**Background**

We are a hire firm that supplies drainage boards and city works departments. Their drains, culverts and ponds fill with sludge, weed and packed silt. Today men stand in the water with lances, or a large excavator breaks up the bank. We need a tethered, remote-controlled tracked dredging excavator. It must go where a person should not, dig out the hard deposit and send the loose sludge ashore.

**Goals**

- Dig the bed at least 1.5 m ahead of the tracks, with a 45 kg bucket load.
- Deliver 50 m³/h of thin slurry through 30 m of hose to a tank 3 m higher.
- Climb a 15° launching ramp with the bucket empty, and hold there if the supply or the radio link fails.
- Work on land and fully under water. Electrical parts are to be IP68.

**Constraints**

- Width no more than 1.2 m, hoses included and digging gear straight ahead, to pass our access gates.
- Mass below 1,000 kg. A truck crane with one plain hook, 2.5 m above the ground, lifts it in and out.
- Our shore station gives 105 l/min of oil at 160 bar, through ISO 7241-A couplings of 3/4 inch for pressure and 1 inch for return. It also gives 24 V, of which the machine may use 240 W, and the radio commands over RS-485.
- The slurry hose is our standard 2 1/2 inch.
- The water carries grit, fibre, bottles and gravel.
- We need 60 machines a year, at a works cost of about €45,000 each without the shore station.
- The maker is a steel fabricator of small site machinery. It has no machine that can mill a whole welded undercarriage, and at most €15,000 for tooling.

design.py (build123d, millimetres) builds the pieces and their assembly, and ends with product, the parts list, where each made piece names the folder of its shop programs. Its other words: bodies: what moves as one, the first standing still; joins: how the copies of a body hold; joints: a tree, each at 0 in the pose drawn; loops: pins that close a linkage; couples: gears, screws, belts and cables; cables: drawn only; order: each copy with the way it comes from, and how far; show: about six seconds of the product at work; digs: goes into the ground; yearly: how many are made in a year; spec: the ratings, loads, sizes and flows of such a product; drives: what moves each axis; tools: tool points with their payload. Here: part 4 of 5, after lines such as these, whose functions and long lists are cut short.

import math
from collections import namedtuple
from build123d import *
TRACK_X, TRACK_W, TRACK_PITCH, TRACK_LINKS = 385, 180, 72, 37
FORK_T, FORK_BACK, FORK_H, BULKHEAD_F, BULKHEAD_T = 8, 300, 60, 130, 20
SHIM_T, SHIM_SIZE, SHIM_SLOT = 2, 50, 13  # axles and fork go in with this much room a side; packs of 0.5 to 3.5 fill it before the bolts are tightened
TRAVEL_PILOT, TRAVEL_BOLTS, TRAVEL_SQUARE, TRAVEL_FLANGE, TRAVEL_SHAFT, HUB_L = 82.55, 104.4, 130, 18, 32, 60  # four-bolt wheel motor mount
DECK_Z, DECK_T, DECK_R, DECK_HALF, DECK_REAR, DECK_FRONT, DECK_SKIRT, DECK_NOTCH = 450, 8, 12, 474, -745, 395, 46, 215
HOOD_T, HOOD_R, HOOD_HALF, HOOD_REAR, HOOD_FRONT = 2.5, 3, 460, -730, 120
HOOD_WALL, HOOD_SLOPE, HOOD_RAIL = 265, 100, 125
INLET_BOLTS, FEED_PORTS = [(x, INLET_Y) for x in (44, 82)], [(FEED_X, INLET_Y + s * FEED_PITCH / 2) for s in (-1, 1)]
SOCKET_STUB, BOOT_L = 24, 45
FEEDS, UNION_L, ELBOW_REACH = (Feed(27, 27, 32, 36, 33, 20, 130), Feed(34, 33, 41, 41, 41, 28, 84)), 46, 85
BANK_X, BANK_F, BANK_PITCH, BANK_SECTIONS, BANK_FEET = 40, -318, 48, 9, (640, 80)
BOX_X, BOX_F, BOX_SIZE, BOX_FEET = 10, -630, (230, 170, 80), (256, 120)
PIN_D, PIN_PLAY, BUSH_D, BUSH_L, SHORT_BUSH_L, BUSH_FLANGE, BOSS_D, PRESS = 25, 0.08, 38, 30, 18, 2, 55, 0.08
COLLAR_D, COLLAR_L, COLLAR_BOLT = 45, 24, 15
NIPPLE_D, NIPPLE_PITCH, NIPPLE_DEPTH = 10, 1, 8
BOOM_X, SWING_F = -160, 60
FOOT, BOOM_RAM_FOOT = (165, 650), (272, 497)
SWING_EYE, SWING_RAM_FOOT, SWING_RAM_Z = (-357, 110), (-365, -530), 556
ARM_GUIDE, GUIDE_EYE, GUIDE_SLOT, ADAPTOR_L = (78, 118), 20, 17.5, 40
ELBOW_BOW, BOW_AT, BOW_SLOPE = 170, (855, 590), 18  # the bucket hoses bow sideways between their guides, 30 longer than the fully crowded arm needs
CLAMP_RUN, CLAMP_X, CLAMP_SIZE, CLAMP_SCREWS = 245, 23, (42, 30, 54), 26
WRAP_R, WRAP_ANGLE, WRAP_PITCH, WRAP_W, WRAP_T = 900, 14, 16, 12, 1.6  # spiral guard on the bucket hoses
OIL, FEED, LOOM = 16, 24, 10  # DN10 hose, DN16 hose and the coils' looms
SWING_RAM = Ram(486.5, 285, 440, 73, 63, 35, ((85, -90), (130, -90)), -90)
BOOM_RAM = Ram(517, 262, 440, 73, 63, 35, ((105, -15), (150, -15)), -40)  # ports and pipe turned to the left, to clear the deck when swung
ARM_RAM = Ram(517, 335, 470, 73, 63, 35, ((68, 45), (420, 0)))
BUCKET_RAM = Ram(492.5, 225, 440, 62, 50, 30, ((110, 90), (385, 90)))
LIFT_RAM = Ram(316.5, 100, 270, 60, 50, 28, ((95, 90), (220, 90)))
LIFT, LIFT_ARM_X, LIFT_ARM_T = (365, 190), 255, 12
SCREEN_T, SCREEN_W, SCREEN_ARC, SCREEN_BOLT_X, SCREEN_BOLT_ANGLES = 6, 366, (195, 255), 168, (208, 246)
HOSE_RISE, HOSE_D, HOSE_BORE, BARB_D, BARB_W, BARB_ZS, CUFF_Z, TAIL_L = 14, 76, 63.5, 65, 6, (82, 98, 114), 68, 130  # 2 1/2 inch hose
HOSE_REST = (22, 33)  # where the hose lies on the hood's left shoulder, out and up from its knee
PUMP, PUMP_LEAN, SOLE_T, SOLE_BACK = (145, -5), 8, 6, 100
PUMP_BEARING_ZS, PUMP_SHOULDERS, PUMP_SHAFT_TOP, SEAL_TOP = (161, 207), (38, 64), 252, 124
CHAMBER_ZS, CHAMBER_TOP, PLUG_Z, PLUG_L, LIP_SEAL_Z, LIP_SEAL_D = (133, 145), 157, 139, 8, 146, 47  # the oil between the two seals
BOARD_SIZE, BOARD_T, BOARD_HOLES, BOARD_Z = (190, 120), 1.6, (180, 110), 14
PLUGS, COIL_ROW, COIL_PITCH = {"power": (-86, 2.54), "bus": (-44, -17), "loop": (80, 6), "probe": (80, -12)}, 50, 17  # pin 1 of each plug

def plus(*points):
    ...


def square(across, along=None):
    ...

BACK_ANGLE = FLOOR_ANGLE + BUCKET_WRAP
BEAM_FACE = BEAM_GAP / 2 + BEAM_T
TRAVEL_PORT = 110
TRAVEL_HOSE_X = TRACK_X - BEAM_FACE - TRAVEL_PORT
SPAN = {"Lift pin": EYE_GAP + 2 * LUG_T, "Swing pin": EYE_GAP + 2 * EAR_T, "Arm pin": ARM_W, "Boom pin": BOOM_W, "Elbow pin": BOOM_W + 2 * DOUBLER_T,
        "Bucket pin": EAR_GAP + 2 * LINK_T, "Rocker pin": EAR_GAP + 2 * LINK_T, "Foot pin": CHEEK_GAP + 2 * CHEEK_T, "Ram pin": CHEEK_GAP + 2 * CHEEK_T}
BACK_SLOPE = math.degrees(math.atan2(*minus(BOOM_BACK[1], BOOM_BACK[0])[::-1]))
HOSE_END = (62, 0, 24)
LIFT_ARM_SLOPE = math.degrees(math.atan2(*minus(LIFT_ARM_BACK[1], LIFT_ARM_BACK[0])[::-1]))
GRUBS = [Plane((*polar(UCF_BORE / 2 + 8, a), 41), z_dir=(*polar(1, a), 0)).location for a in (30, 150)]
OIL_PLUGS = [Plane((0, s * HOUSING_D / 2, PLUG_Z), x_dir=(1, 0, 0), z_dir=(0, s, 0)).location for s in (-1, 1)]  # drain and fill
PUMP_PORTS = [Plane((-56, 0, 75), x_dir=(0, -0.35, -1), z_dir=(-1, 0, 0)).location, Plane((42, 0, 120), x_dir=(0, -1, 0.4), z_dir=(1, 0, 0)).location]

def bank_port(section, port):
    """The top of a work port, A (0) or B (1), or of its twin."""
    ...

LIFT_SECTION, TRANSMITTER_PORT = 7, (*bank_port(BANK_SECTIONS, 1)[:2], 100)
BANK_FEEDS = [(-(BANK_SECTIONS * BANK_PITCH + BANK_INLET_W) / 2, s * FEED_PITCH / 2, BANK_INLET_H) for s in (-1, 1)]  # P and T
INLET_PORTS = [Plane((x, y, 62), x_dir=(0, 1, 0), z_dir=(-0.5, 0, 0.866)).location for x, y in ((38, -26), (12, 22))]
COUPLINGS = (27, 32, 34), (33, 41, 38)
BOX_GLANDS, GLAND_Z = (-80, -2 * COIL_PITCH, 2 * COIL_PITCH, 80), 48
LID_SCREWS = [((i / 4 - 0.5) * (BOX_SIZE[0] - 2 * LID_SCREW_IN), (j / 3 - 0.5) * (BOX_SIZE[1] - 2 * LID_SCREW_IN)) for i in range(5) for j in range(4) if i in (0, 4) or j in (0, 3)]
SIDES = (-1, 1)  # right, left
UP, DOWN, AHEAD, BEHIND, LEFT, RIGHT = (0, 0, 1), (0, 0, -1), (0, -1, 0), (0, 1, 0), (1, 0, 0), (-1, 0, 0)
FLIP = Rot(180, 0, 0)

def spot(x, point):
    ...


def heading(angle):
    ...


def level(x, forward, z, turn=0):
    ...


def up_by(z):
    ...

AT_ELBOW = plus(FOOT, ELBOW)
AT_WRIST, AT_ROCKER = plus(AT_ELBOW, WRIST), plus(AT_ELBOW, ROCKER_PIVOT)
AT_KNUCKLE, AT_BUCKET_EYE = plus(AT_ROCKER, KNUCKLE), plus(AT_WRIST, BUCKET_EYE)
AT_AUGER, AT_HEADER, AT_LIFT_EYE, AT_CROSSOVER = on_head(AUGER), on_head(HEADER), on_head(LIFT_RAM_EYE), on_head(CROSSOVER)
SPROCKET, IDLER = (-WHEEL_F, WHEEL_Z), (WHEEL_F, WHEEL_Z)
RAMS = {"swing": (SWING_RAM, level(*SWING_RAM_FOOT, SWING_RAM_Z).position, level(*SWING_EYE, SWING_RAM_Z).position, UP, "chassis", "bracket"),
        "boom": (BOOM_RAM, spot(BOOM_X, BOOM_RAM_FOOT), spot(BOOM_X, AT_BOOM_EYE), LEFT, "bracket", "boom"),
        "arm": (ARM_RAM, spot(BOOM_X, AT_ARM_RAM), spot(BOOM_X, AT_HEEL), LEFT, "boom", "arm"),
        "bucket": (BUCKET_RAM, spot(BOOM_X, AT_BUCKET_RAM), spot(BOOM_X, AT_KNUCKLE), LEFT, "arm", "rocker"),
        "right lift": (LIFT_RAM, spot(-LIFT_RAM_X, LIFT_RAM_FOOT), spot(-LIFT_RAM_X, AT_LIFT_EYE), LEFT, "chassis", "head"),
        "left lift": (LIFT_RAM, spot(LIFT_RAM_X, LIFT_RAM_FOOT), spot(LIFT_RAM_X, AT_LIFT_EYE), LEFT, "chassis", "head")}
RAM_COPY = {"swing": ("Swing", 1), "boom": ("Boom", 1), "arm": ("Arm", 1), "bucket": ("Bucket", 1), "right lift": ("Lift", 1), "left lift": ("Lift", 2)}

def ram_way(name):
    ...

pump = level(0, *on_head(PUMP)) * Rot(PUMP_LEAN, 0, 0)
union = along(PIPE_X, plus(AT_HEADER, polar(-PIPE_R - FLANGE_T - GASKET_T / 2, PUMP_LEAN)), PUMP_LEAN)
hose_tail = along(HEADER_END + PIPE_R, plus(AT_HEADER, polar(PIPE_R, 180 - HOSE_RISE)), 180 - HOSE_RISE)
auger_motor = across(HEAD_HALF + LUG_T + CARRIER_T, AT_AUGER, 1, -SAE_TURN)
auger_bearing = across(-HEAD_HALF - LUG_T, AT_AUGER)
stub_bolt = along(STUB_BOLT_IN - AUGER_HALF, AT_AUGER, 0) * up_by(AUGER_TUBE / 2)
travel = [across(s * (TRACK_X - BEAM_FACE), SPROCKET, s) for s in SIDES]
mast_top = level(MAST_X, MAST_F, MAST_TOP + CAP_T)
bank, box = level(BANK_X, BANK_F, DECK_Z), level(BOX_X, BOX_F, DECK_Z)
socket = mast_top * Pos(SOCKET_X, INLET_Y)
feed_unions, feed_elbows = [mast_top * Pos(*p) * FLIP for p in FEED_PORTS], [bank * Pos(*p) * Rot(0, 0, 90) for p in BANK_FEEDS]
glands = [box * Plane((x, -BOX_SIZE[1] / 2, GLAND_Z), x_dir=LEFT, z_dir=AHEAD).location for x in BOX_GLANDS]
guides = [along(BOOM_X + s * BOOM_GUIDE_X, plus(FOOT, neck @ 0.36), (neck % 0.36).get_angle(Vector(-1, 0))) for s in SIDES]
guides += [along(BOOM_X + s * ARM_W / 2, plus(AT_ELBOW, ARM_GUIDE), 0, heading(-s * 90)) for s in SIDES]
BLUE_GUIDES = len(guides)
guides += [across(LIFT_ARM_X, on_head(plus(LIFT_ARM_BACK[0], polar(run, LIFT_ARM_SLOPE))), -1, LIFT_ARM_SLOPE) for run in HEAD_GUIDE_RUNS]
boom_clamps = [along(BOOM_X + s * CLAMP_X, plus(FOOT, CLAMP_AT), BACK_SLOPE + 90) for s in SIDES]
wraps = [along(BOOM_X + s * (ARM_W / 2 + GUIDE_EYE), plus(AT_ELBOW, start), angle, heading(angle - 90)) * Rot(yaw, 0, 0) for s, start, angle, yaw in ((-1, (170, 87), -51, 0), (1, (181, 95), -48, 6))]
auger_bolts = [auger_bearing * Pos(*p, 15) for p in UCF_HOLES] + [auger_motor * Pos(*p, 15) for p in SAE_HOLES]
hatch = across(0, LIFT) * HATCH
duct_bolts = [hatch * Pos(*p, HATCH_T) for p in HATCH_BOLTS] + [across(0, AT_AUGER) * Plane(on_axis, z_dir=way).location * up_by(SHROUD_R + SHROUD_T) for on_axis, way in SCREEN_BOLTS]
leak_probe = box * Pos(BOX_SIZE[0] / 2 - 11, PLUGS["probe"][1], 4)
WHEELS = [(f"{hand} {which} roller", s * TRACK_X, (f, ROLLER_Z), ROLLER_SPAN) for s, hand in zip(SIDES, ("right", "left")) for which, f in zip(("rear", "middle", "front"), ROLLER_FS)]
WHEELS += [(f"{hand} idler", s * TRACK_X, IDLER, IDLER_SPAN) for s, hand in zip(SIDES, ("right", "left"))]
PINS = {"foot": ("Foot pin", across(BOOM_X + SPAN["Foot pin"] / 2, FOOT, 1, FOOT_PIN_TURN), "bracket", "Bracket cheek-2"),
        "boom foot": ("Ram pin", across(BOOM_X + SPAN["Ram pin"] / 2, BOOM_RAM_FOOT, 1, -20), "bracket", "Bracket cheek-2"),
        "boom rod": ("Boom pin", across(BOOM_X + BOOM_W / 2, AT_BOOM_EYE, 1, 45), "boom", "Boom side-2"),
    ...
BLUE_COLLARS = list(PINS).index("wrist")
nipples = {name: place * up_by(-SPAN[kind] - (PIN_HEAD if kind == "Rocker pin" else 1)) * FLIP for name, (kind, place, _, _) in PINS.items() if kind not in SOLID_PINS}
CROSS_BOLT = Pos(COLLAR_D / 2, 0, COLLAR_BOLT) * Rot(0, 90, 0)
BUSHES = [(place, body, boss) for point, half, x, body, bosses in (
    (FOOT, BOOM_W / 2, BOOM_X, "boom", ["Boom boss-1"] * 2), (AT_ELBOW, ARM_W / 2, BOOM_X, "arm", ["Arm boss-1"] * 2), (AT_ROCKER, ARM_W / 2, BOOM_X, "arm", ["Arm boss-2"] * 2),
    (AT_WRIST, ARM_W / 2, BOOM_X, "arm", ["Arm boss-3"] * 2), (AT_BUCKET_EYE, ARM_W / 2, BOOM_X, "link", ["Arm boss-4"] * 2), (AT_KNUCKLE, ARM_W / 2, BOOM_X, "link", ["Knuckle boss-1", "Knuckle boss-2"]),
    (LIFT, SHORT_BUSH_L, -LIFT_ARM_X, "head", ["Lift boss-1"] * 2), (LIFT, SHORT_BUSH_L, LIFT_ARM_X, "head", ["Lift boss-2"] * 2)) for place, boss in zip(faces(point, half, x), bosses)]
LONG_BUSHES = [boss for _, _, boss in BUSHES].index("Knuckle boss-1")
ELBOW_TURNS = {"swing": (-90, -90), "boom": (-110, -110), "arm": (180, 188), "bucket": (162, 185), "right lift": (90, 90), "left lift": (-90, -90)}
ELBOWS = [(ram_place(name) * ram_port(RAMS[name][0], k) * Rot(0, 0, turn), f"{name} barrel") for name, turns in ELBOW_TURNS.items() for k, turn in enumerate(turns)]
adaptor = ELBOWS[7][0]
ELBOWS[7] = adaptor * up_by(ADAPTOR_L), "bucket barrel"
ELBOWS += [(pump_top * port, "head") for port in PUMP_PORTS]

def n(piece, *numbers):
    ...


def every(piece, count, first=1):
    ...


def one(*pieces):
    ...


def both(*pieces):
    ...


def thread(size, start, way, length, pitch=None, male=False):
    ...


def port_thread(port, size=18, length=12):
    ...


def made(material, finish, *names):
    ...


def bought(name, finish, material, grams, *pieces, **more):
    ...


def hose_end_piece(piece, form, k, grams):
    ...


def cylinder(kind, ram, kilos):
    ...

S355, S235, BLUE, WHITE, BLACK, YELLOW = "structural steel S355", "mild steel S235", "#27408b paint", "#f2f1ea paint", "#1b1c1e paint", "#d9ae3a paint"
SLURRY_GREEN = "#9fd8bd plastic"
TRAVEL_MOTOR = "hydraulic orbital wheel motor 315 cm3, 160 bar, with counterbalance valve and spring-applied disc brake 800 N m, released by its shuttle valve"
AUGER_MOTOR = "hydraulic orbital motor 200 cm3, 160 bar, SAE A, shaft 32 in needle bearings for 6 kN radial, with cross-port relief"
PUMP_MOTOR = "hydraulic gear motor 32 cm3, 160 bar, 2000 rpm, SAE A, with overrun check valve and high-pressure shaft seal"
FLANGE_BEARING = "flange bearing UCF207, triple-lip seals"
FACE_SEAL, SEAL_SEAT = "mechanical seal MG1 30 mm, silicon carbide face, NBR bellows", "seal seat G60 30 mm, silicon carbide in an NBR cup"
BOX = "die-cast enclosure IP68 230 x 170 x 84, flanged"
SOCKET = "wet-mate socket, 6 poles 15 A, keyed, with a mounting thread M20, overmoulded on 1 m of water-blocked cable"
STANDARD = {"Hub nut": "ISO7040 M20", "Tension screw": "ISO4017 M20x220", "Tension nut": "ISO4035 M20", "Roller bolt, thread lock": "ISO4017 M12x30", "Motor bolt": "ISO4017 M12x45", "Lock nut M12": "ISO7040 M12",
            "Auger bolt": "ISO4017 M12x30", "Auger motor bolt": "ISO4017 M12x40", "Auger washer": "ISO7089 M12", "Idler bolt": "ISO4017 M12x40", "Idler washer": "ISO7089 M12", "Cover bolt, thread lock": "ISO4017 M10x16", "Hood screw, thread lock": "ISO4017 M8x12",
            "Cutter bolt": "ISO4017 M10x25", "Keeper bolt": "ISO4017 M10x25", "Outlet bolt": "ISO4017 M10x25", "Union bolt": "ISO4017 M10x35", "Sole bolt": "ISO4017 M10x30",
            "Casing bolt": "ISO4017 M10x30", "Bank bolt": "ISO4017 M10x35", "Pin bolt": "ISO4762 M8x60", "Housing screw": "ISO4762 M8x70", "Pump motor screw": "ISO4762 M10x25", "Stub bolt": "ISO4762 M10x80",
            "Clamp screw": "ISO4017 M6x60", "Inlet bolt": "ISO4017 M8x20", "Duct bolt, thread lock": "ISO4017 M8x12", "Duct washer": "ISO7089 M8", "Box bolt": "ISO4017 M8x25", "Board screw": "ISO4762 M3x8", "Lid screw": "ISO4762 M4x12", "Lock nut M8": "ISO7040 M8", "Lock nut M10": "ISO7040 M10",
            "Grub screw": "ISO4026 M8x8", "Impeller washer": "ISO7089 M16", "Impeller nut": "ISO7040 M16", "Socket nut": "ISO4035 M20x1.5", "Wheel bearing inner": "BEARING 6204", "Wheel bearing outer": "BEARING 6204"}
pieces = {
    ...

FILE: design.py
    **made("stainless steel 316", "stainless steel", "Pump shaft"), **made("stainless steel 304", "stainless steel", "Hose tail"), **made("stainless steel 420", "stainless steel", "Seal sleeve"),
    **made("rubber NBR", "black rubber", "Flange gasket"), **made("FR4", "green", "Driver board"),
    **{piece: {"bought": name, **({} if "BEARING" in name else {"finish": "zinc steel"})} for piece, name in STANDARD.items()},
    **bought("rubber track 180 x 72 x 37, steel cores", "black rubber", "rubber", 27000, "Rubber track"),
    **bought(TRAVEL_MOTOR, BLACK, "cast iron", 16500, "Travel motor"),
    **bought(TRAVEL_MOTOR, "steel", "steel", 1500, "Travel shaft", threads=[thread(20, (0, 0, BEAM_FACE + HUB_L / 2 - 2), UP, 35, male=True)]),
    **bought(AUGER_MOTOR, WHITE, "cast iron", 7000, "Auger motor"), **bought(AUGER_MOTOR, "steel", "steel", 600, "Auger motor shaft"),
    **bought(PUMP_MOTOR, "aluminium", "aluminium", 5500, "Pump motor", threads=[port_thread(port, 22) for port in PUMP_PORTS]), **bought(PUMP_MOTOR, "steel", "steel", 400, "Pump motor shaft"),
    **cylinder("Swing", SWING_RAM, (6.4, 4.2)), **cylinder("Boom", BOOM_RAM, (6.4, 4.3)), **cylinder("Arm", ARM_RAM, (6.5, 4.4)), **cylinder("Bucket", BUCKET_RAM, (5.5, 3)), **cylinder("Lift", LIFT_RAM, (3.6, 2.1)),
    **bought(FLANGE_BEARING, WHITE, "cast iron", 1100, "Flange bearing"), **bought(FLANGE_BEARING, "steel", "steel", 450, "Bearing insert", threads=[thread(8, (place * up_by(-1.5)).position, -Plane(place).z_dir, 6.5) for place in GRUBS]),
    **bought(SEAL_SEAT, "dark grey", "silicon carbide", 11, "Seal seat"), **bought(SEAL_SEAT, "black rubber", "rubber NBR", 3, "Seat cup"),
    **bought(FACE_SEAL, "stainless steel", "stainless steel", 70, "Seal head"), **bought(FACE_SEAL, "black rubber", "rubber NBR", 6, "Seal bellows"),
    **bought("shaft seal DIN 3760 AS 25 x 47 x 7, NBR", "black rubber", "rubber NBR", 14, "Shaft seal"), **bought("shaft seal DIN 3760 AS 30 x 47 x 7, NBR", "black rubber", "rubber NBR", 12, "Pump lip seal"),
    **bought("cassette shaft seal 50 x 70 x 12, three NBR lips on its own stainless sleeve", "black rubber", "rubber NBR", 45, "Auger seal"),
    **bought("deep groove ball bearing 6306-2RS, 30 x 72 x 19", "steel", "steel", (110, 240), "Pump bearing inner", "Pump bearing outer"),
    **bought("O-ring ISO 3601 212 x 3, NBR", "black rubber", "rubber NBR", 6, "Casing O-ring"), **bought("O-ring ISO 3601 65 x 3, NBR", "black rubber", "rubber NBR", 2, "Housing O-ring"),
    **bought("O-ring ISO 3601 82 x 2, NBR", "black rubber", "rubber NBR", 1, "Motor O-ring"), **bought("bonded seal M8, 8.7 x 14 x 1, NBR lip", "stainless steel", "stainless steel", 1, "Bonded seal"),
    **bought("pin wiper lip seal 25 x 32 x 4, NBR on a steel ring", "black rubber", "rubber NBR", 2, "Pivot seal"), **bought("pin wiper lip seal 25 x 38 x 4, NBR on a steel ring", "black rubber", "rubber NBR", 4, "Knuckle seal"),
    **bought("pin shim washer 25 x 48, 0.3 to 1.5 thick", "stainless steel", "stainless steel", 8, "Pin shim"), **bought("pack of slotted shims 50 x 50, slot 13", "stainless steel", "stainless steel", 33, "Axle shim"),
    **bought("edge trim for 6 to 8 plate, EPDM, joined to a ring", "black rubber", "rubber EPDM", (30, 13, 42), "Deck trim", "Travel trim", "Tub trim"),
    **bought("double-deck hose clamp for two DN10 hoses, split", "black plastic", "PP", 40, "Boom clamp"), **bought("spiral hose guard 16, cut to 220", "black plastic", "HDPE", 14, "Spiral wrap", flexible=True),
    **bought("split grommet for a DN10 hose and a 25 hole in 6 plate, EPDM", "black rubber", "rubber EPDM", 4, "Grommet"),
    **bought("parallel key DIN 6885 A 6 x 6 x 20", "steel", "steel", 5, "Key"),
    **bought("grease nipple DIN 71412 A M10 x 1", "zinc steel", "steel", 7, "Grease nipple", threads=[thread(NIPPLE_D, (0, 0, 0), DOWN, 5.5, NIPPLE_PITCH, True)]),
    **bought("screw plug DIN 906 M10 x 1", "stainless steel", "stainless steel", 4, "Oil plug", threads=[thread(NIPPLE_D, (0, 0, 0), DOWN, PLUG_L, NIPPLE_PITCH, True)]),
    **bought("swivel hose elbow M18 x 1.5 with ferrule for DN10 hose", "zinc steel", "steel", 130, "Hose elbow", threads=[thread(18, (0, 0, 0), DOWN, 10, 1.5, True)]),
    **bought("swivel hose elbow M22 x 1.5 with ferrule for DN16 hose", "zinc steel", "steel", 240, "Pump elbow", threads=[thread(22, (0, 0, 0), DOWN, 10, 1.5, True)]),
    **bought("port extension M18 x 1.5, male and female", "zinc steel", "steel", 90, "Port adaptor", threads=[thread(18, (0, 0, 0), DOWN, 10, 1.5, True), port_thread(up_by(ADAPTOR_L))]),
    **bought("butt-weld elbow 90 deg, 70 x 5", WHITE, S235, 820, "Weld elbow"), **bought("butt-weld return bend 180 deg, 70 x 5", "#b9babc paint", S235, 1640, "Return bend"),
    **bought("butt-weld tee 70 x 5", WHITE, S235, 1200, "Weld tee"), **bought("bolt hose clamp 76 to 80, stainless", "stainless steel", "stainless steel", 110, "Hose clamp"),
    **bought("slurry hose 2 1/2 inch, soft PVC with a spiral, 5 bar", SLURRY_GREEN, "PVC", 110, "Hose cuff"),
    **bought("sectional proportional valve bank 120 l/min, 9 pressure-compensated sections 4/3, load-holding valves and shock reliefs for the cylinders, relief 160 bar, coils 24 V 26 W IP68",
             "#55585c paint", "cast iron", 34000, "Valve bank", threads=[thread(14, TRANSMITTER_PORT, DOWN, 14, 1.5)] + [thread(feed.stud, port, DOWN, 18, 2) for feed, port in zip(FEEDS, BANK_FEEDS)]),
    **bought("pressure transmitter 250 bar, 4 to 20 mA, M12 plug, IP68", "stainless steel", "stainless steel", 80, "Pressure transmitter", threads=[thread(14, (0, 0, 0), DOWN, 12, 1.5, True)]),
    **bought("inlet block 120 l/min, 250 bar: ball valve 3/4 inch and a cut-off in P that shuts at 15 bar in T; T 1 inch, always open", "#c02a3c paint", "steel", 2600, "Inlet valve",
             threads=[thread(size, port.position, -Plane(port).z_dir, 18, 2) for port, (size, *_) in zip(INLET_PORTS, COUPLINGS)] + [thread(8, (*p, 0), UP, 16) for p in INLET_BOLTS]
             + [thread(feed.stud, (*p, 0), UP, 18, 2) for feed, p in zip(FEEDS, FEED_PORTS)]),
    **hose_end_piece("Pressure union", "straight", 0, 380), **hose_end_piece("Return union", "straight", 1, 520),
    **hose_end_piece("Pressure elbow", "long 90 deg", 0, 520), **hose_end_piece("Return elbow", "90 deg", 1, 640),
    **bought("quick coupling ISO 7241-A 3/4 inch, 106 l/min", "zinc steel", "steel", 420, "Pressure coupling", threads=[thread(COUPLINGS[0][0], (0, 0, 0), DOWN, 16, 2, True)]),
    **bought("quick coupling ISO 7241-A 1 inch, 189 l/min", "zinc steel", "steel", 620, "Return coupling", threads=[thread(COUPLINGS[1][0], (0, 0, 0), DOWN, 16, 2, True)]),
    **bought(SOCKET, "black rubber", "brass", 90, "Umbilical socket", threads=[thread(20, (0, 0, 0), DOWN, SOCKET_STUB, 1.5, True)]), **bought(SOCKET, "black rubber", "rubber CR", 8, "Socket boot"),
    **bought(BOX, "aluminium", "aluminium", 1550, "Control box", threads=[thread(3, (*p, BOARD_Z), DOWN, 8) for p in square(*BOARD_HOLES)]
             + [thread(4, (*p, BOX_SIZE[2]), DOWN, 12) for p in LID_SCREWS] + [thread(20, (x, -BOX_SIZE[1] / 2, GLAND_Z), BEHIND, 4, 1.5) for x in BOX_GLANDS]),
    **bought("lid for " + BOX, "aluminium", "aluminium", 420, "Box lid"), **bought("O-ring 220 x 3, NBR, for the groove of the " + BOX, "black rubber", "rubber NBR", 6, "Lid seal"),
    **bought("cable gland M20 x 1.5 with O-ring, for 6 to 12, IP68", "nickel", "brass", 35, "Cable gland", threads=[thread(20, (0, 0, 0), DOWN, 8, 1.5, True)]),
    **bought("lock nut for a gland M20 x 1.5", "nickel", "brass", 5, "Gland nut", threads=[thread(20, (0, 0, 0), UP, 3, 1.5)]),
    **bought("water leak probe, two electrodes, self-adhesive", "black plastic", "ABS", 4, "Leak probe"),
}
pieces["Cutter bolt"]["finish"] = pieces["Auger bolt"]["finish"] = pieces["Auger motor bolt"]["finish"] = pieces["Auger washer"]["finish"] = WHITE
pieces["Bulkhead"]["threads"] = [thread(20, (0, 0, -BULKHEAD_T / 2), UP, BULKHEAD_T)]


def pin_set(name):
    """Pin, collar, cross bolt, nut and, unless the pin is solid, nipple of a pivot."""
    k, kinds = list(PINS).index(name) + 1, [kind for kind, *_ in PINS.values()]
    nipple = n("Grease nipple", list(nipples).index(name) + 1) if name in nipples else []
    return [f"{kinds[k - 1]}-{kinds[:k].count(kinds[k - 1])}", f"Collar-{k}" if k <= BLUE_COLLARS else f"White collar-{k - BLUE_COLLARS}", f"Pin bolt-{k}", f"Lock nut M8-{k}", *nipple]


def bush_set(k):
    """A bush with its seal and shim."""
    return [f"Bush-{k}" if k <= LONG_BUSHES else f"Short bush-{k - LONG_BUSHES}", f"Pivot seal-{k}", f"Pin shim-{k}"]


def ram_copies(name):
    kind, k = RAM_COPY[name]
    return [f"{kind} cylinder-{k}", f"{kind} rod-{k}"]


def wheel_copies(k):
    """The turning hub and the standing axle of a roller or idler."""
    return (f"Roller-{k}", f"Roller axle-{k}") if k <= 6 else (f"Idler hub-{k - 6}", f"Idler axle-{k - 6}")

bodies = {
    "chassis": one("Deck"),
    **{f"{hand} sprocket": [f"{piece}-{k}" for piece in ("Sprocket", "Sprocket hub", "Travel shaft", "Hub washer", "Hub nut")] for k, hand in ((1, "right"), (2, "left"))},
    **{name: [wheel_copies(k)[0], *every("Wheel bearing outer", 2, 2 * k - 1), *every("Shaft seal", 2, 2 * k - 1), *n("Idler", k - 6) * (k > 6)] for k, (name, *_) in enumerate(WHEELS, 1)},
    "bracket": both("Bracket cheek", "Ear yoke", "King bush", "Swing ear", "Cheek spacer") + one("King boss", "Bracket yoke"),
    "boom": both("Boom side", "Nose doubler") + one("Boom back", "Boom belly", "Nose plate", "Boom boss") + every("Boom spacer", 4) + both("Hose guide", "Grommet", "Boom clamp") + every("Clamp screw", 4),
    "arm": both("Arm side") + one("Arm face", "Arm back") + every("Arm boss", 3) + every("Arm spacer", 4) + n("Hose guide", 3, 4) + n("Grommet", 3, 4) + both("Spiral wrap"),
    "rocker": both("Rocker"),
    "link": both("Link plate", "Knuckle boss", "Knuckle seal") + n("Arm boss", 4),
    "bucket": one("Bucket shell", "Bucket top", "Bucket lip", "Heel strap", "Bucket tube") + both("Bucket side", "Side cutter", "Bucket ear") + every("Cutter bolt", 6) + every("Lock nut M10", 6),
    "head": both("Lift arm", "Lift boss", "Header lug", "Suction side", "Guard stub", "Weld elbow", "Oil plug", "Housing O-ring", "Flange gasket", "Outlet bolt", "Union bolt", "Pump bearing outer", "Pump motor screw", "Hose clamp", "Pump elbow")
    + every("Duct washer", len(duct_bolts)) + every("Duct bolt, thread lock", len(duct_bolts)) + one("Screen", "Duct hatch", "Seal carrier", "Auger seal", "Pump lip seal") + both("Motor O-ring", "Auger motor bolt")
    + both("White hose guide") + n("Grommet", 5, 6)
    + one("Sole plate", "Shroud", "Suction floor", "Weld tee", "Long header", "Short header", "Header cap", "Bearing plate", "Motor plate", "Guard rod", "Hose tail", "Hose cuff", "Return bend", "Cross pipe", "Delivery pipe",
          "Flange bearing", "Auger motor", "Pump casing", "Wear plate", "Back plate", "Seal housing", "Bearing housing", "Casing O-ring", "Seal seat", "Seat cup", "Bearing sleeve", "Bearing spacer", "Pump motor")
    + every("Pipe flange", 3) + every("Auger bolt", 4) + every("Auger washer", 6) + every("Bonded seal", 4) + every("Sole bolt", 4) + every("Casing bolt", 4) + every("Housing screw", 4) + n("Lock nut M10", 11, 12),
    "auger": one("Auger tube", "Auger hub", "Tube plug", "Drive hub", "Auger stub", "Stub bolt", "Bearing insert", "Auger motor shaft") + n("Lock nut M10", 13) + both("Grub screw") + every("Left flight", 3) + every("Right flight", 3),
    "impeller": one("Impeller", "Pump shaft", "Impeller washer", "Impeller nut", "Seal head", "Seal bellows", "Coupling", "Pump motor shaft") + both("Key", "Pump bearing inner"),
    **{f"{name} {part}": [copy] for name in RAMS for part, copy in zip(("barrel", "rod"), ram_copies(name))},
}
for name, (_, _, body, _) in PINS.items():
    bodies[body] += pin_set(name)
for k, (_, body, _) in enumerate(BUSHES, 1):
    bodies[body] += bush_set(k)
for k, (_, body) in enumerate(ELBOWS[:-2], 1):
    bodies[body] += n("Hose elbow", k)
bodies["bucket barrel"] += one("Port adaptor")

joins = []


def put(copies, way=None, travel=0, weld=(), **others):
    """A step of the assembly; weld, press and the like name the copies that these are joined to. Welds are MAG fillets, and butt welds in the pipes."""
    copies = [copies] if isinstance(copies, str) else copies
    for kind, mates in {"weld": weld, **others}.items():
        joins.extend([copy, mate, kind] for copy in copies for mate in ([mates] if isinstance(mates, str) else mates))
    return {"put": copies, "from": list(way), "travel": travel} if way else {"put": copies}


def group(name, *steps):
    return {"group": name, "steps": list(steps)}


def join(kind, copies, mates):
    joins.extend([copy, mate, kind] for copy in copies for mate in mates)


def out_of(place, sign=1):
    return tuple(Plane(place).z_dir * sign)


def weld_collars(*names):
    return [put(pin_set(name)[1], out_of(PINS[name][1]), 20, PINS[name][3]) for name in names]


def press_bushes(body):
    """Grease keeps each shim on its flange until the pin is in."""
    steps = []
    for k, (place, on, boss) in enumerate(BUSHES, 1):
        if on == body:
            bush, seal, shim = bush_set(k)
            steps += [put(bush, out_of(place), BUSH_L + 5, press=boss), put(seal, out_of(place), 8, press=bush), put(shim, out_of(place), 8)]
    return steps


def pin_up(name):
    kind, place, _, _ = PINS[name]
    pin_copy, _, bolt, lock_nut, *nipple = pin_set(name)
    return [put(pin_copy, out_of(place, 1 if kind in ("Foot pin", "Ram pin") else -1), SPAN[kind] + COLLAR_L + 10), put(bolt, out_of(place * CROSS_BOLT), 62),
            put(lock_nut, out_of(place * CROSS_BOLT, -1), 18), *[put(copy, out_of(place, -1), 8) for copy in nipple]]


def ram_group(name):
    """A cylinder with its two hose elbows."""
    first = 2 * list(ELBOW_TURNS).index(name)
    extension = [put("Port adaptor-1", out_of(adaptor), 14)] if name == "bucket" else []
    return group(f"{name} cylinder", put(ram_copies(name)), *extension, *[put(f"Hose elbow-{k + 1}", out_of(ELBOWS[k][0]), 14) for k in (first, first + 1)])


def wheel_group(k):
    """A roller or idler; retaining compound seals the sleeves to its axle."""
    hub, axle_copy = wheel_copies(k)
    steps = [put(hub)] + [put(f"Idler-{k - 6}", LEFT, 60, hub) for _ in range(k > 6)] + [put(axle_copy, LEFT, 120)]
    for j, way in ((2 * k - 1, RIGHT), (2 * k, LEFT)):
        steps += [put(n("Wheel bearing inner", j) + n("Wheel bearing outer", j), way, 35), put(f"Shaft seal-{j}", way, 20, press=hub), put(f"Seal sleeve-{j}", way, 20, glue=axle_copy)]
        join("press", n("Wheel bearing inner", j), [axle_copy])
        join("press", n("Wheel bearing outer", j), [hub])
    return group(WHEELS[k - 1][0], *steps)


def beam_group(k, out, inward):
    inner, top, bulkhead, outer = (f"{piece}-{k}" for piece in ("Inner beam", "Beam top", "Bulkhead", "Outer beam"))
    return group(f"beam {k}", put(inner), put(every("Fork rail", 2, 4 * k - 3), out, 20, inner), put(every("Motor rib", 2, 2 * k - 1), inward, 20, inner), put(top, out, 20, inner), put(bulkhead, out, 20, [inner, top]),
                 put(outer, out, 20, [top, bulkhead]), put(every("Fork rail", 2, 4 * k - 1), inward, 20, outer), put(every("Cover boss", 3, 3 * k - 2), out, 20, outer))


def running_gear(k, hand, out, inward):
    """Tensioner, rollers, idler, motor, sprocket, track and cover of one side."""
    steps = [group(f"{hand} tensioner", put(f"Tension screw-{k}"), put(f"Tension nut-{k}", AHEAD, 215)), put(f"@{hand} tensioner", BEHIND, 225)]
    for j in range(3 * k - 2, 3 * k + 1):
        steps += [wheel_group(j), put("@" + WHEELS[j - 1][0], DOWN, 100), put(f"Roller bolt, thread lock-{2 * j - 1}", RIGHT, 33), put(f"Roller bolt, thread lock-{2 * j}", LEFT, 33),
                  put(every("Axle shim", 2, 2 * j - 1), DOWN, SHIM_SIZE + 10)]
    return steps + [
        wheel_group(6 + k),
        group(f"{hand} fork", put(f"Fork back-{k}"), put(f"Fork cheek-{2 * k - 1}", RIGHT, 20, f"Fork back-{k}"), put(f"Fork cheek-{2 * k}", LEFT, 20, f"Fork back-{k}")),
        put(f"@{hand} fork", AHEAD, 220), put(f"@{hand} idler", AHEAD, 200),
        *[put(f"Idler {part}-{j}", way, 45) for j, way in ((2 * k - 1, RIGHT), (2 * k, LEFT)) for part in ("washer", "bolt")],
        put(every("Axle shim", 2, 2 * k + 11) + every("Axle shim", 2, 2 * k + 15), AHEAD, 90),
        {"put": [f"Travel motor-{k}", f"Travel shaft-{k}"], "path": [list(Vector(inward) * 132), [0, 400, 0]]},
        put(every("Motor bolt", 4, 4 * k - 3), out, 48), put(every("Lock nut M12", 4, 4 * k - 3), inward, 240),
        group(f"{hand} sprocket", put(f"Sprocket hub-{k}"), put(f"Sprocket-{k}", out, 50, f"Sprocket hub-{k}")), put(f"@{hand} sprocket", out, 100),
        put(f"Hub washer-{k}", out, 35), put(f"Hub nut-{k}", out, 32),
        {"put": n("Rubber track", k), "in_place": "wound"},  # the endless track is levered over sprocket and idler with the tensioner slack
        put(f"Side cover-{k}", out, 30), put(every("Cover bolt, thread lock", 3, 3 * k - 2), out, 20)]


PUMP_UP, PUMP_DOWN, TUBS, YOKES = out_of(pump), out_of(pump, -1), every("Tub side", 3), both("Ear yoke") + one("Bracket yoke")
order = [
    beam_group(1, RIGHT, LEFT), beam_group(2, LEFT, RIGHT),
    group("king post", put("Swing foot-1"), put(both("Swing post"), UP, 20, "Swing foot-1"), put("Post web-1", AHEAD, 30, both("Swing post")), put("Swing lug-1", UP, 20, both("Swing post"))),
    group("deck", put("Deck-1"), put(TUBS, DOWN, 20, "Deck-1"), put("Tub front-1", AHEAD, 20, ["Deck-1", *TUBS]), put(every("Hood tab", 4) + one("Window sill"), UP, 20, "Deck-1"),
          put("Tow eye-1", DOWN, 20, ["Deck-1", TUBS[0]]), put("Tow eye-2", DOWN, 20, ["Deck-1", TUBS[2]]),
          put("Outrigger-1", DOWN, 70, ["Deck-1", TUBS[0]]), put("Outrigger-2", DOWN, 70, ["Deck-1", TUBS[2]]),
          *[put(every("Ram lug", 2, 2 * k - 1), AHEAD, 90, ["Deck-1", f"Outrigger-{k}"]) for k in (1, 2)], *weld_collars("right lift foot", "left lift foot"),
          *[put(f"Lifting eye-{k}", DOWN, 70, ["Deck-1", f"Outrigger-{k}"]) for k in (1, 2)],
          put("@king post", UP, 20), put("Mast-1", UP, 130, ["Deck-1", TUBS[0]]), put("Mast lug-1", UP, 420, "Mast-1"), *weld_collars("swing foot"), put("Mast lug-2", UP, 360, "Mast-1"), put("Mast cap-1", UP, 20, "Mast-1"),
          put("Cross member-1", DOWN, 20, TUBS), put("Cross member-2", DOWN, 20, TUBS + one("Tub front")), put(every("Pivot lug", 4), AHEAD, 20, "Cross member-2"), *weld_collars("right pivot", "left pivot")),
    put("@deck"), put("@beam 1", RIGHT, 160), put("@beam 2", LEFT, 160),
    *running_gear(1, "right", RIGHT, LEFT), *running_gear(2, "left", LEFT, RIGHT),

    put(one("Deck trim") + both("Travel trim"), UP, 15, snap="Deck-1"), put("Tub trim-1", AHEAD, 15, snap="Tub front-1"),
    put("Valve bank-1", UP, 150), put("Pressure transmitter-1", UP, 15), put(every("Bank bolt", 4), UP, 38),
    {"put": n("Lock nut M10", 7, 8), "path": [[0, 0, -60], [-250, 0, 0]]}, put(n("Lock nut M10", 9, 10), DOWN, 18), put("Return elbow-1", UP, 20), put("Pressure elbow-1", UP, 20),
    group("controls", put("Control box-1"), {"put": one("Leak probe"), "path": [[0, 0, 20], [-20, 0, 0], [0, 0, 60]]}, put("Driver board-1", UP, 80), put(every("Board screw", 4), UP, 80),
          put(every("Cable gland", 4), AHEAD, 12), {"put": every("Gland nut", 4), "path": [[0, 25, 0], [0, 0, 60]]},
          put("Lid seal-1", UP, 10), put("Box lid-1", UP, 10), put(every("Lid screw", len(LID_SCREWS)), UP, 20)),
    put("@controls", UP, 100), put(every("Box bolt", 4), UP, 28), put(every("Lock nut M8", 4, len(PINS) + 1), DOWN, 15),
    put("Inlet valve-1", UP, 50), put(both("Inlet bolt"), DOWN, 24), put(one("Pressure union", "Return union"), DOWN, 30),
    put(one("Umbilical socket", "Socket boot"), UP, SOCKET_STUB + BOOT_L + 5), put("Socket nut-1", DOWN, SOCKET_STUB + BOOT_L),
    put(one("Pressure coupling", "Return coupling"), out_of(mast_top * INLET_PORTS[0]), 20),

    group("head frame", put("Weld tee-1"), put("Long header-1", RIGHT, 20, "Weld tee-1"), put("Short header-1", LEFT, 20, "Weld tee-1"), put("Pipe flange-3", out_of(union, -1), 20, "Weld tee-1"),
          put("Lift arm-1", heading(235), 30, "Long header-1"), put("Lift arm-2", heading(235), 30, "Short header-1"), put("Sole plate-1", PUMP_DOWN, 120, both("Lift arm")),
          put("Lift boss-1", RIGHT, 40, "Lift arm-1"), put("Lift boss-2", LEFT, 40, "Lift arm-2"), put("Shroud-1", AHEAD, 180, both("Lift arm") + one("Sole plate")),
          put("Suction floor-1", DOWN, 140, one("Sole plate", "Shroud")), put(both("Suction side"), DOWN, 140, one("Sole plate", "Shroud", "Suction floor")),
          put("Header lug-1", heading(200), 30, "Long header-1"), put("Header lug-2", heading(200), 30, "Short header-1"), put("Guard stub-1", AHEAD, 30, "Long header-1"), put("Guard stub-2", AHEAD, 30, "Short header-1"),
          put("Guard rod-1", UP, 40, both("Guard stub")), put("Bearing plate-1", RIGHT, 30, one("Long header", "Shroud")), put("Motor plate-1", LEFT, 30, one("Short header", "Shroud")),
          *weld_collars("right lift rod", "left lift rod"), put("Header cap-1", RIGHT, 20, "Long header-1"), put("Weld elbow-1", LEFT, 30, "Short header-1"),
          put("Hose tail-1", out_of(hose_tail), 20, "Weld elbow-1"), put(both("White hose guide"), heading(LIFT_ARM_SLOPE + 90), 20, "Lift arm-2"), *press_bushes("head")),
    group("pump rotor", put("Pump shaft-1"), put(one("Pump bearing inner", "Pump bearing outer"), PUMP_DOWN, 155), put("Bearing spacer-1", PUMP_UP, 80),
          put(n("Pump bearing inner", 2) + n("Pump bearing outer", 2), PUMP_UP, 50), put("Key-2", LEFT, 10), put("Coupling-1", PUMP_UP, 35)),
    group("seal housing", put("Seal housing-1"), put(one("Seal seat", "Seat cup"), PUMP_DOWN, 35), put("Housing O-ring-1", PUMP_DOWN, 12),
          *[put(f"Oil plug-{k}", out_of(pump * plug), 12) for k, plug in enumerate(OIL_PLUGS, 1)]),
    group("pump cartridge", put("Bearing housing-1"), put("@pump rotor", PUMP_UP, 260), put("Bearing sleeve-1", PUMP_UP, 65), put("Motor O-ring-1", PUMP_UP, 10),
          put("Pump lip seal-1", PUMP_DOWN, 130, press="Bearing housing-1"), put("Housing O-ring-2", PUMP_DOWN, 130), put("@seal housing", PUMP_DOWN, 135), put("Back plate-1", PUMP_DOWN, 95), put("Casing O-ring-1", PUMP_DOWN, 80), put(every("Bonded seal", 4), PUMP_DOWN, 15),
          put(every("Housing screw", 4), PUMP_DOWN, 85), put(one("Seal head", "Seal bellows"), PUMP_DOWN, 95), put("Key-1", LEFT, 10),
          put("Impeller-1", PUMP_DOWN, 70), put("Impeller washer-1", PUMP_DOWN, 30), put("Impeller nut-1", PUMP_DOWN, 30),
          put(one("Pump motor", "Pump motor shaft"), PUMP_UP, 40), put(both("Pump motor screw"), PUMP_UP, 28)),
    group("delivery", put("Cross pipe-1"), put("Return bend-1", RIGHT, 20, "Cross pipe-1"), put("Pipe flange-1", LEFT, 20, "Return bend-1"), put("Weld elbow-2", LEFT, 20, "Cross pipe-1"),
          put("Delivery pipe-1", out_of(union), 20, "Weld elbow-2"), put("Pipe flange-2", out_of(union), 20, "Delivery pipe-1")),
    group("auger", put("Auger tube-1"), put("Auger hub-1", RIGHT, 55, "Auger tube-1"), put("Tube plug-1", LEFT, 30, "Auger tube-1"), put("Drive hub-1", LEFT, 20, "Auger tube-1"),
          *[put(f"{hand} flight-{k}", way, 380, ["Auger tube-1"] + n(f"{hand} flight", k - 1) * (k > 1)) for hand, way in (("Left", RIGHT), ("Right", LEFT)) for k in (1, 2, 3)]),
    group("seal carrier", put("Seal carrier-1"), put("Auger seal-1", LEFT, 40, press="Seal carrier-1"), put("Motor O-ring-2", LEFT, 10)),
    group("head", put("@head frame"), put("Pump casing-1", PUMP_UP, 300), put("Wear plate-1", PUMP_UP, 100), put(every("Sole bolt", 4), PUMP_DOWN, 35), put("@pump cartridge", PUMP_UP, 100),
          put(every("Casing bolt", 4), PUMP_UP, 35), put("@delivery", heading(90 + PUMP_LEAN), 300), put("Flange gasket-1", PUMP_UP, 90), put("Flange gasket-2", heading(90 + PUMP_LEAN), 90),
          put(both("Outlet bolt"), RIGHT, 28), put(both("Union bolt"), out_of(union, -1), 38), put(n("Lock nut M10", 11, 12), out_of(union), 14),
          *[put(f"Pump elbow-{k}", out_of(place), 14) for k, (place, _) in enumerate(ELBOWS[-2:], 1)],
          put("Duct hatch-1", out_of(hatch), 20), put("Screen-1", heading(sum(SCREEN_ARC) / 2 - 180), 60),
          *[put(f"Duct {part}-{k}", out_of(place), 15) for k, place in enumerate(duct_bolts, 1) for part in ("washer", "bolt, thread lock")],
          put("@auger", AHEAD, 330), put("@seal carrier", LEFT, 35), put(one("Auger motor", "Auger motor shaft"), LEFT, 85),
          *[{"put": n("Auger washer", k), "path": [[8, 0, 0], list((place.position - auger_motor.position - Vector(15, 0, 0)) * 1.5)]} for k, place in enumerate(auger_bolts[4:], 5)],
          put(both("Auger motor bolt"), LEFT, 42), put("Auger stub-1", RIGHT, 85), put("Stub bolt-1", out_of(stub_bolt), 82), {"put": n("Lock nut M10", 13), "path": [[0, 25, 0], [0, 0, 70], [0, -250, 0]]},
          put(one("Flange bearing", "Bearing insert"), RIGHT, 70), put(every("Auger washer", 4), RIGHT, 10), put(every("Auger bolt", 4), RIGHT, 32),
          *[put(f"Grub screw-{k}", out_of(auger_bearing * place), 10) for k, place in enumerate(GRUBS, 1)],
          put("Hose cuff-1", out_of(hose_tail), 65, press="Hose tail-1"), put(both("Hose clamp"), out_of(hose_tail), 65, clamp="Hose cuff-1")),
    *[step for name in ("right lift", "left lift") for step in (ram_group(name), put(f"@{name} cylinder", AHEAD, 100), *pin_up(f"{name} foot"))],
    put("@head", AHEAD, 420), *pin_up("right pivot"), *pin_up("left pivot"), *pin_up("right lift rod"), *pin_up("left lift rod"),

    group("bracket", put("King boss-1"), put("Ear yoke-1", DOWN, 70, "King boss-1"), put("Ear yoke-2", UP, 120, "King boss-1"), put("Bracket yoke-1", UP, 45, "King boss-1"),
          put("Bracket cheek-1", RIGHT, 20, YOKES), put("Cheek spacer-1", LEFT, 20, "Bracket cheek-1"), put("Bracket cheek-2", LEFT, 20, YOKES), put("Cheek spacer-2", AHEAD, 60, "Bracket cheek-2"),
          put(both("Swing ear"), RIGHT, 20, "Bracket cheek-1"), *weld_collars("foot", "boom foot", "swing rod"), put("King bush-1", DOWN, 45, press="King boss-1"), put("King bush-2", UP, 45, press="King boss-1")),
    put("@bracket", AHEAD, 100), put("King pin-1", UP, 280), put("King keeper-1", BEHIND, 12), put(both("Keeper bolt"), UP, 28), put(f"Grease nipple-{len(nipples) + 1}", UP, 8),
    ram_group("swing"), put("@swing cylinder", RIGHT, 130), *pin_up("swing foot"), *pin_up("swing rod"),

    *[group(f"{link.lower()} side {k}", put(f"{link} side-{k}"), put(n(f"{link} spacer", k, k + 2), inward, 20, f"{link} side-{k}"), *weld_collars(*names),
            put(f"Hose guide-{k + 2 * (link == 'Arm')}", tuple(-v for v in inward), 20, f"{link} side-{k}"))
      for link, k, inward, names in (("Boom", 1, LEFT, []), ("Boom", 2, RIGHT, ["boom rod", "arm foot"]), ("Arm", 1, LEFT, []), ("Arm", 2, RIGHT, ["arm rod", "bucket foot"]))],
    group("boom", put("@boom side 1"), put(one("Boom back", "Boom belly"), LEFT, 20, "Boom side-1"), put("Nose plate-1", LEFT, 100, one("Boom side", "Boom back", "Boom belly")), put("@boom side 2", LEFT, 30),
          put("Nose doubler-1", RIGHT, 20, "Boom side-1"), put("Nose doubler-2", LEFT, 20, "Boom side-2"), *weld_collars("elbow"), put("Boom boss-1", LEFT, 115, both("Boom side")), *press_bushes("boom")),
    group("arm", put("@arm side 1"), put(one("Arm face", "Arm back"), LEFT, 20, "Arm side-1"), put("@arm side 2", LEFT, 30), put(every("Arm boss", 3), LEFT, 95, both("Arm side")), *press_bushes("arm")),
    group("link", put("Arm boss-4"), put("Link plate-1", RIGHT, 25, "Arm boss-4"), put("Knuckle boss-1", RIGHT, 25, "Link plate-1"), put("Link plate-2", LEFT, 25, "Arm boss-4"),
          put("Knuckle boss-2", LEFT, 25, "Link plate-2"), *press_bushes("link"), put("Knuckle seal-1", LEFT, 8, press="Knuckle boss-1"), put("Knuckle seal-2", RIGHT, 8, press="Knuckle boss-2")),
    group("right rocker", put("Rocker-1"), *weld_collars("rocker", "bucket rod")),
    group("bucket", put("Bucket shell-1"), put("Bucket tube-1", LEFT, 380, "Bucket shell-1"), put("Bucket side-1", RIGHT, 20, one("Bucket shell", "Bucket tube")), put("Bucket side-2", LEFT, 20, one("Bucket shell", "Bucket tube")),
          put("Bucket lip-1", DOWN, 20, one("Bucket shell") + both("Bucket side")), put("Heel strap-1", AHEAD, 20, "Bucket shell-1"),
          put("Bucket top-1", heading(BACK_ANGLE - 90), 20, one("Bucket shell") + both("Bucket side")), put(both("Bucket ear"), heading(BACK_ANGLE - 90), 20, "Bucket top-1"),
          *weld_collars("wrist", "link"), *[step for k, out, inward in ((1, RIGHT, LEFT), (2, LEFT, RIGHT)) for step in (
              put(f"Side cutter-{k}", out, 20), put(every("Cutter bolt", 3, 3 * k - 2), out, 28), put(every("Lock nut M10", 3, 3 * k - 2), inward, 18))]),
    ram_group("boom"), put("@boom cylinder", heading(50), 80), *pin_up("boom foot"), put("@boom", heading(90), 150), *pin_up("foot"), *pin_up("boom rod"),
    put("@arm", AHEAD, 120), *pin_up("elbow"), ram_group("arm"), put("@arm cylinder", heading(110), 100), *pin_up("arm foot"), *pin_up("arm rod"),
    put("@bucket", DOWN, 50), *pin_up("wrist"), put("@link", AHEAD, 100), *pin_up("link"), ram_group("bucket"), put("@bucket cylinder", AHEAD, 100), *pin_up("bucket foot"),
    put("@right rocker", RIGHT, 45), put("Rocker-2", LEFT, 45), *pin_up("rocker"), *pin_up("bucket rod"),
    *[put(f"Grommet-{k}", out_of(place), 12, snap=guide) for k, (place, guide) in enumerate(zip(guides, every("Hose guide", BLUE_GUIDES) + both("White hose guide")), 1)],
    put(both("Boom clamp"), out_of(boom_clamps[0]), 30), put(every("Clamp screw", 4), out_of(boom_clamps[0]), 62), {"put": both("Spiral wrap"), "in_place": "wound"},

    group("hood", put("Hood front-1"), put("Hood side-1", RIGHT, 20, "Hood front-1"), put("Hood side-2", LEFT, 20, "Hood front-1"), put("Hood rear-1", BEHIND, 20, both("Hood side")),
          put("Hood tray-1", UP, 130, both("Hood side") + one("Hood front", "Hood rear")), put("Umbilical horn-1", BEHIND, 20, "Hood rear-1"), put(both("Hose cradle"), LEFT, 20, "Hood side-2")),
    put("@hood", UP, 600), put(n("Hood screw, thread lock", 1, 2), RIGHT, 20), put(n("Hood screw, thread lock", 3, 4), LEFT, 20),
]
join("weld", both("Inner beam"), both("Cross member"))
join("weld", n("Motor rib", 2, 4), one("Cross member"))
join("weld", one("Swing foot"), one("Deck"))
join("weld", n("Right flight", 3), one("Drive hub"))
join("weld", n("Boom side", 2), one("Boom back", "Boom belly", "Nose plate"))
join("weld", n("Arm side", 2), one("Arm face", "Arm back"))
join("press", both("Pump bearing inner") + one("Seal bellows"), one("Pump shaft"))
join("glue", one("Leak probe"), one("Control box"))
join("press", one("Seat cup"), one("Seal housing"))


def hinge(name, on, moves, place, axis=RIGHT, limits=None):
    return {"name": name, "type": "hinge", "on": on, "moves": moves, "at": list(place), "axis": list(axis), **({"range": list(limits)} if limits else {})}


# The backhoe shares its room with the auger head, and the operator keeps them apart by sight: the boom goes below -40 only with the head let down,
# swung left it passes over the pump's motor only when raised, and the bucket is curled only clear of the auger.
joints = [
    *[hinge(f"{hand} track", "chassis", f"{hand} sprocket", spot(s * TRACK_X, SPROCKET), LEFT) for s, hand in zip(SIDES, ("right", "left"))],
    *[hinge(name, "chassis", name, spot(x, centre), LEFT) for name, x, centre, _ in WHEELS],
    hinge("swing", "chassis", "bracket", spot(BOOM_X, (SWING_F, SWING_RAM_Z)), UP, (-45, 45)),
    hinge("boom", "bracket", "boom", spot(BOOM_X, FOOT), RIGHT, (-47, 43)),
    hinge("arm", "boom", "arm", spot(BOOM_X, AT_ELBOW), RIGHT, (-23, 87)),
    hinge("bucket", "arm", "bucket", spot(BOOM_X, AT_WRIST), RIGHT, (-95, 65)),
    hinge("rocker", "arm", "rocker", spot(BOOM_X, AT_ROCKER)),
    hinge("link", "bucket", "link", spot(BOOM_X, AT_BUCKET_EYE)),
    hinge("lift", "chassis", "head", spot(0, LIFT), RIGHT, (-17, 13)),
    hinge("auger", "head", "auger", spot(0, AT_AUGER)),
    hinge("impeller", "head", "impeller", (pump * up_by(PUMP_BEARING_ZS[0])).position, PUMP_UP),
]
loops = [{"between": ["link", "rocker"], "at": list(spot(BOOM_X, AT_KNUCKLE)), "axis": list(LEFT)}]
for name, (sizes, foot, tip, axis, on, moves) in RAMS.items():
    out = round((Vector(tip) - Vector(foot)).length - sizes.closed, 2)
    joints += [hinge(f"{name} barrel", on, f"{name} barrel", foot, axis),
               {"name": f"{name} stroke", "type": "slide", "on": f"{name} barrel", "moves": f"{name} rod", "at": list(foot), "axis": list(ram_way(name)), "range": [-out, sizes.stroke - out]}]
    loops.append({"between": [f"{name} rod", moves], "at": list(tip), "axis": list(axis)})


# Hoses and cables

def hose(d, start, end, *way, finish="black rubber"):
    """From one port to another, each (body, place with z out of it, straight length), round corners (x, forward, up). A body's name holds for the corners after it."""
    body, corners = start[0], []
    for item in way:
        body = item if isinstance(item, str) else body
        corners += [] if isinstance(item, str) else [(body, Vector(spot(item[0], item[1:])))]
    first, last = ([(on, place.position), (on, (place * up_by(lead)).position)] for on, place, lead in (start, end))
    nodes = first + corners + last[::-1]
    legs = [b - a for (_, a), (_, b) in zip(nodes, nodes[1:])]
    turns = [0] + [math.tan(math.radians(u.get_angle(v)) / 2) for u, v in zip(legs, legs[1:])] + [0]
    room = [leg.length / (turns[k] + turns[k + 1] + 1e-9) for k, leg in enumerate(legs)]
    through = [(*nodes[0], legs[0])]
    for k, (body, corner) in enumerate(nodes[1:-1], 1):
        reach = min(room[k - 1], room[k]) * turns[k]
        through += [(body, corner - legs[k - 1].normalized() * reach, legs[k - 1]), (body, corner + legs[k].normalized() * reach, legs[k])]
    through.append((*nodes[-1], legs[-1]))
    apart = [a for k, (a, b) in enumerate(zip(through, through[1:])) if k == 0 or (b[1] - a[1]).length > 6 and (a[1] - through[0][1]).length > 6] + through[-1:]
    return {"d": d, "finish": finish, "through": [[body, list(point), list(way.normalized())] for body, point, way in apart]}


def valve(section, port, top):
    """A port of the valve bank, from which the hose rises to a height."""
    return "chassis", bank * Pos(*bank_port(section, port)), top - DECK_Z - bank_port(section, port)[2]


def elbow(k, lead):
    return ELBOWS[k][1], ELBOWS[k][0] * Pos(*HOSE_END) * Rot(0, 90, 0), lead


def motor_port(body, motor, x, y, z, lead):
    return body, motor * Pos(x, y, z) * Rot(-90, 0, 0), lead


def travel_port(k, x, lead):
    return motor_port("chassis", travel[k], x, 90, -TRAVEL_PORT, lead)


def gland(k):
    """Where a cable's sheath ends, just inside the gland that grips it."""
    return "chassis", glands[k] * up_by(-10), 77


def coil(section, row, turn=0, lead=38):
    """The loom where it lies on a coil's plug, in the front (-1) or the rear (1) row."""
    return "chassis", bank * Pos(bank_port(section, 0)[0], row * 92, 97) * Rot(0, turn, 0), lead


def inner_lead(d, k, place):
    """The cores of a cable, from the end of its sheath to a plug of the board."""
    return hose(d, ("chassis", gland(k)[1] * FLIP, BOX_SIZE[1] / 2 - 10 + place[1]), plug(place, 1))


def plug(place, lead):
    return "chassis", box * Pos(*place, PLUG_TOP), lead


def down_the_deck(x, forward, top, under):
    return (x, forward, top), (x, forward, under)


def eyelet(k, lead):
    """A hose guide, as the end of a run that leaves it ahead (lead > 0) or behind."""
    return ("boom", "arm", "head")[k // 2], guides[k] * Pos(0, GUIDE_EYE) * Rot(180 * (lead < 0), 0, 0), abs(lead)


def clamped(s, deck, run):
    """A corner so far before or behind the lower (0) or upper (1) hole of a clamp on the boom."""
    x, y, z = (boom_clamps[s > 0] * up_by((2 * deck + 1) * CLAMP_SIZE[2] / 4)).position + Vector(heading(BACK_SLOPE)) * run
    return x, -y, z


def feed_hose(feed, upper, lower):
    """One quarter turn, from under the inlet block to an elbow on the bank."""
    start, end = upper * up_by(2 * UNION_L), lower * Pos(ELBOW_REACH, 0, feed.rise)
    return {"d": feed.hose, "finish": "black rubber", "through": [["chassis", list(start.position), list(DOWN)], ["chassis", list(end.position), list(AHEAD)]]}


def bucket_hose(s, start, bow, end, *way):
    """From a bow under the hood, up the boom's back, in a second bow past the elbow and through its spiral wrap, on the right (-1) or the left (1)."""
    k, x = s > 0, BOOM_X + s * 36
    upper = hose(OIL, start, eyelet(k, -30), *bow, (BOOM_X + s * 84, 75, 716), "boom", (x, 152, 724), clamped(s, 0, -120), clamped(s, 0, 100), (x, 464, 1105), (x, 548, 1109), (x, 640, 1128), (x + s, 745, 1168))
    crown = ["boom", list(spot(BOOM_X + s * ELBOW_BOW, plus(FOOT, BOW_AT))), list(heading(BOW_SLOPE))]
    heel = hose(OIL, eyelet(2 + k, (39, 44)[k]), ("arm", wraps[k] * FLIP, (35, 30)[k]))
    *inside, last = [wraps[k] * Pos(WRAP_R, 0) * Rot(0, WRAP_ANGLE * j / 4, 0) * Pos(-WRAP_R, 0) for j in (1, 2, 3, 4)]
    lower = hose(OIL, ("arm", last, (58, 24)[k]), end, *way)
    wrapped = [["arm", list(place.position), list(out_of(place))] for place in inside]
    return {**upper, "through": upper["through"] + [crown] + heel["through"] + wrapped + lower["through"]}


def auger_hose(k, start, way, leads, end):
    """From the bank, under the deck and through the rear (0) or the front (1) guide on the left lift arm, to the auger's motor."""
    inner, outer = hose(OIL, start, eyelet(BLUE_GUIDES + k, leads[0]), *way), hose(OIL, eyelet(BLUE_GUIDES + k, -leads[1]), end)
    return {**inner, "through": inner["through"] + outer["through"][1:]}


PLUG_TOP = BOARD_Z + BOARD_T + 12
hose_end = level(HOOD_HALF + HOSE_REST[0], HOOD_REAR, DECK_Z + HOOD_WALL + HOSE_REST[1]) * Rot(90, 0, 0)

# Oil: 160 bar, 105 l/min from the shore station (dredging takes up to 102), through the quick couplings, the inlet block and two hoses (EN 857: 2SC DN19, R120; 1SC DN25, R150) to the bank's P and T.
#   Sections from the right: swing, right track, arm, bucket, boom, pump, auger, lift (both cylinders), left track; two hoses to each motor or cylinder.
#   Hoses are SAE 100R17, 210 bar, bent to R65 (DN10) and R100 (DN16) at least. Those of the backhoe lie in bows under the hood, from which they draw what swing and boom need;
#   the boom cylinder's are 900 and 985 long, 115 more than full right swing with the boom down needs. The bucket hoses have a bow of their own for the arm.
# 24 V, 20 A from the shore cabinet, with RS-485, through the umbilical socket and gland 1 to J1 (fuse 10 A) and J2 of the driver board. The cabinet's stop button cuts
#   this rail and the station's contactor: every spool centres, the load-holding valves lock the cylinders, and springs put the travel motors' brakes on.
# 18 proportional coils, 24 V 1.1 A at most, seven at a time: a 2 A fuse and a low-side MOSFET each, on J6 to J14 (rear row, gland 2) and J15 to J23 (front row, gland 3).
#   The pulse width follows the handset's sticks over a ramp of 0.5 s. Relay K1 feeds the coils, and a charge pump holds it only while the controller
#   toggles its enable pin, which it does while the link is alive: a pin that rests high or low drops it. No output is on a JTAG pin, and each coil's gate has a 4.7 k pull-down.
# 5 V, 60 mA from the board's regulator: controller, RS-485 driver, leak probe (J4). Pressure transmitter: 4 to 20 mA loop on J3, gland 4.
cables = [
    *[feed_hose(*ends) for ends in zip(FEEDS, feed_unions, feed_elbows)],
    hose(OIL, valve(0, 1, 755), elbow(0, 135), (-215, -390, 755)),
    hose(OIL, valve(0, 0, 720), elbow(1, 102), (-195, -145, 720), (-340, -245, 720)),
    hose(OIL, valve(1, 1, 660), travel_port(0, 18, 240), (-160, -470, 660), (-180, -460, 540)),
    hose(OIL, valve(1, 0, 715), travel_port(0, -18, 240), (-165, -500, 715), (-180, -495, 560)),
    hose(OIL, valve(8, 1, 660), travel_port(1, -18, 120), (TRAVEL_HOSE_X, -472, 660)),
    hose(OIL, valve(8, 0, 715), travel_port(1, 18, 120), (TRAVEL_HOSE_X, -500, 715)),
    hose(OIL, valve(2, 0, 775), elbow(4, 70), (35, -205, 775), (-45, -115, 775), (-222, -110, 775), (-222, 60, 718), "boom", (-183, 150, 748), clamped(-1, 1, -110), clamped(-1, 1, 65), (-170, 325, 1020), (-150, 365, 1115)),
    hose(OIL, valve(2, 1, 805), elbow(5, 90), (75, -330, 805), (60, -90, 805), (-98, -70, 775), (-98, 60, 718), "boom", (-137, 150, 748), clamped(1, 1, -110), clamped(1, 1, 65), (-110, 325, 1030), (-75, 410, 1175), "arm barrel", (-66, 620, 1215)),
    bucket_hose(-1, valve(3, 0, 750), ((80, -215, 750), (10, -110, 750), (-244, -150, 750)), elbow(7, 90), "bucket barrel", (-205, 1530, 990)),
    bucket_hose(1, valve(3, 1, 775), ((125, -335, 775), (120, -50, 775), (-76, -40, 750)), elbow(6, 10)),
    hose(OIL, valve(4, 0, 720), elbow(2, 120), (35, -20, 730), (90, 20, 470), "bracket", (-5, 140, 495)),
    hose(OIL, valve(4, 1, 715), elbow(3, 125), (80, 0, 745), (145, 40, 465), "bracket", (10, 160, 530)),
    hose(FEED, valve(5, 0, 690), elbow(13, 155), *down_the_deck(88, -95, 690, 315), (-95, 270, 322), "head", (-125, 400, 325), (-130, 600, 330), (-50, 725, 440)),
    hose(FEED, valve(5, 1, 730), elbow(12, 150), *down_the_deck(88, -64, 730, 335), (-60, 270, 340), "head", (-92, 400, 326)),
    auger_hose(0, valve(6, 0, 650), (*down_the_deck(136, -135, 650, 305), (150, 300, 305)), (85, 50), motor_port("head", auger_motor, 18, 76, 62, 85)),
    auger_hose(1, valve(6, 1, 690), (*down_the_deck(136, -90, 690, 335), (172, 300, 330)), (75, 60), motor_port("head", auger_motor, -18, 76, 62, 110)),
    hose(OIL, valve(LIFT_SECTION, 2, 655), elbow(10, 66), *down_the_deck(210, -140, 655, 350), (212, 330, 355)),
    hose(OIL, valve(LIFT_SECTION, 1, 700), elbow(11, 95), *down_the_deck(208, -100, 700, 378), (186, 320, 380), "left lift barrel", (172, 420, 445)),

    hose(OIL, valve(LIFT_SECTION, 0, 670), elbow(8, 72), *down_the_deck(172, -145, 670, 395), (-65, 260, 365), (-120, 325, 380)),
    hose(OIL, valve(LIFT_SECTION, 3, 730), elbow(9, 95), *down_the_deck(172, -100, 730, 405), (-76, 235, 390), (-82, 335, 390), "right lift barrel", (-160, 440, 450)),
    hose(HOSE_D, ("head", hose_tail * up_by(TAIL_L), 90), ("chassis", hose_end, 640), (535, 250, 585), "chassis", (525, 60, 715), finish=SLURRY_GREEN),  # through the hood's cradles, and in a slack loop to its stocking grip on a tow eye
    hose(12, ("chassis", socket * up_by(-SOCKET_STUB - 12) * FLIP, 190), gland(0), (-70, -478, 610)),
    hose(LOOM, gland(1), coil(3, 1), (-24, -478, 585)),
    hose(LOOM, gland(2), coil(4, -1), (44, -478, 585), (16, -400, 582), (16, -300, 580)),
    *[hose(LOOM, coil(0, row, 90), coil(BANK_SECTIONS - 1, row, -90)) for row in SIDES],
    hose(6, ("chassis", bank * Pos(*TRANSMITTER_PORT) * up_by(70), 35), gland(3), (276, -398, 655), (262, -398, 578), (135, -398, 578), (90, -478, 570)),
    inner_lead(4.5, 0, PLUGS["power"]),  # its bus pair branches off to J2
    *[inner_lead(5, k, (BOX_GLANDS[k], y)) for k, y in ((1, COIL_ROW), (2, -COIL_ROW))],  # each loom's cores fan out to their plugs
    inner_lead(4, 3, PLUGS["loop"]),
    hose(2.5, ("chassis", leak_probe * up_by(6), 30), plug(PLUGS["probe"], 40 - PLUG_TOP)),
]
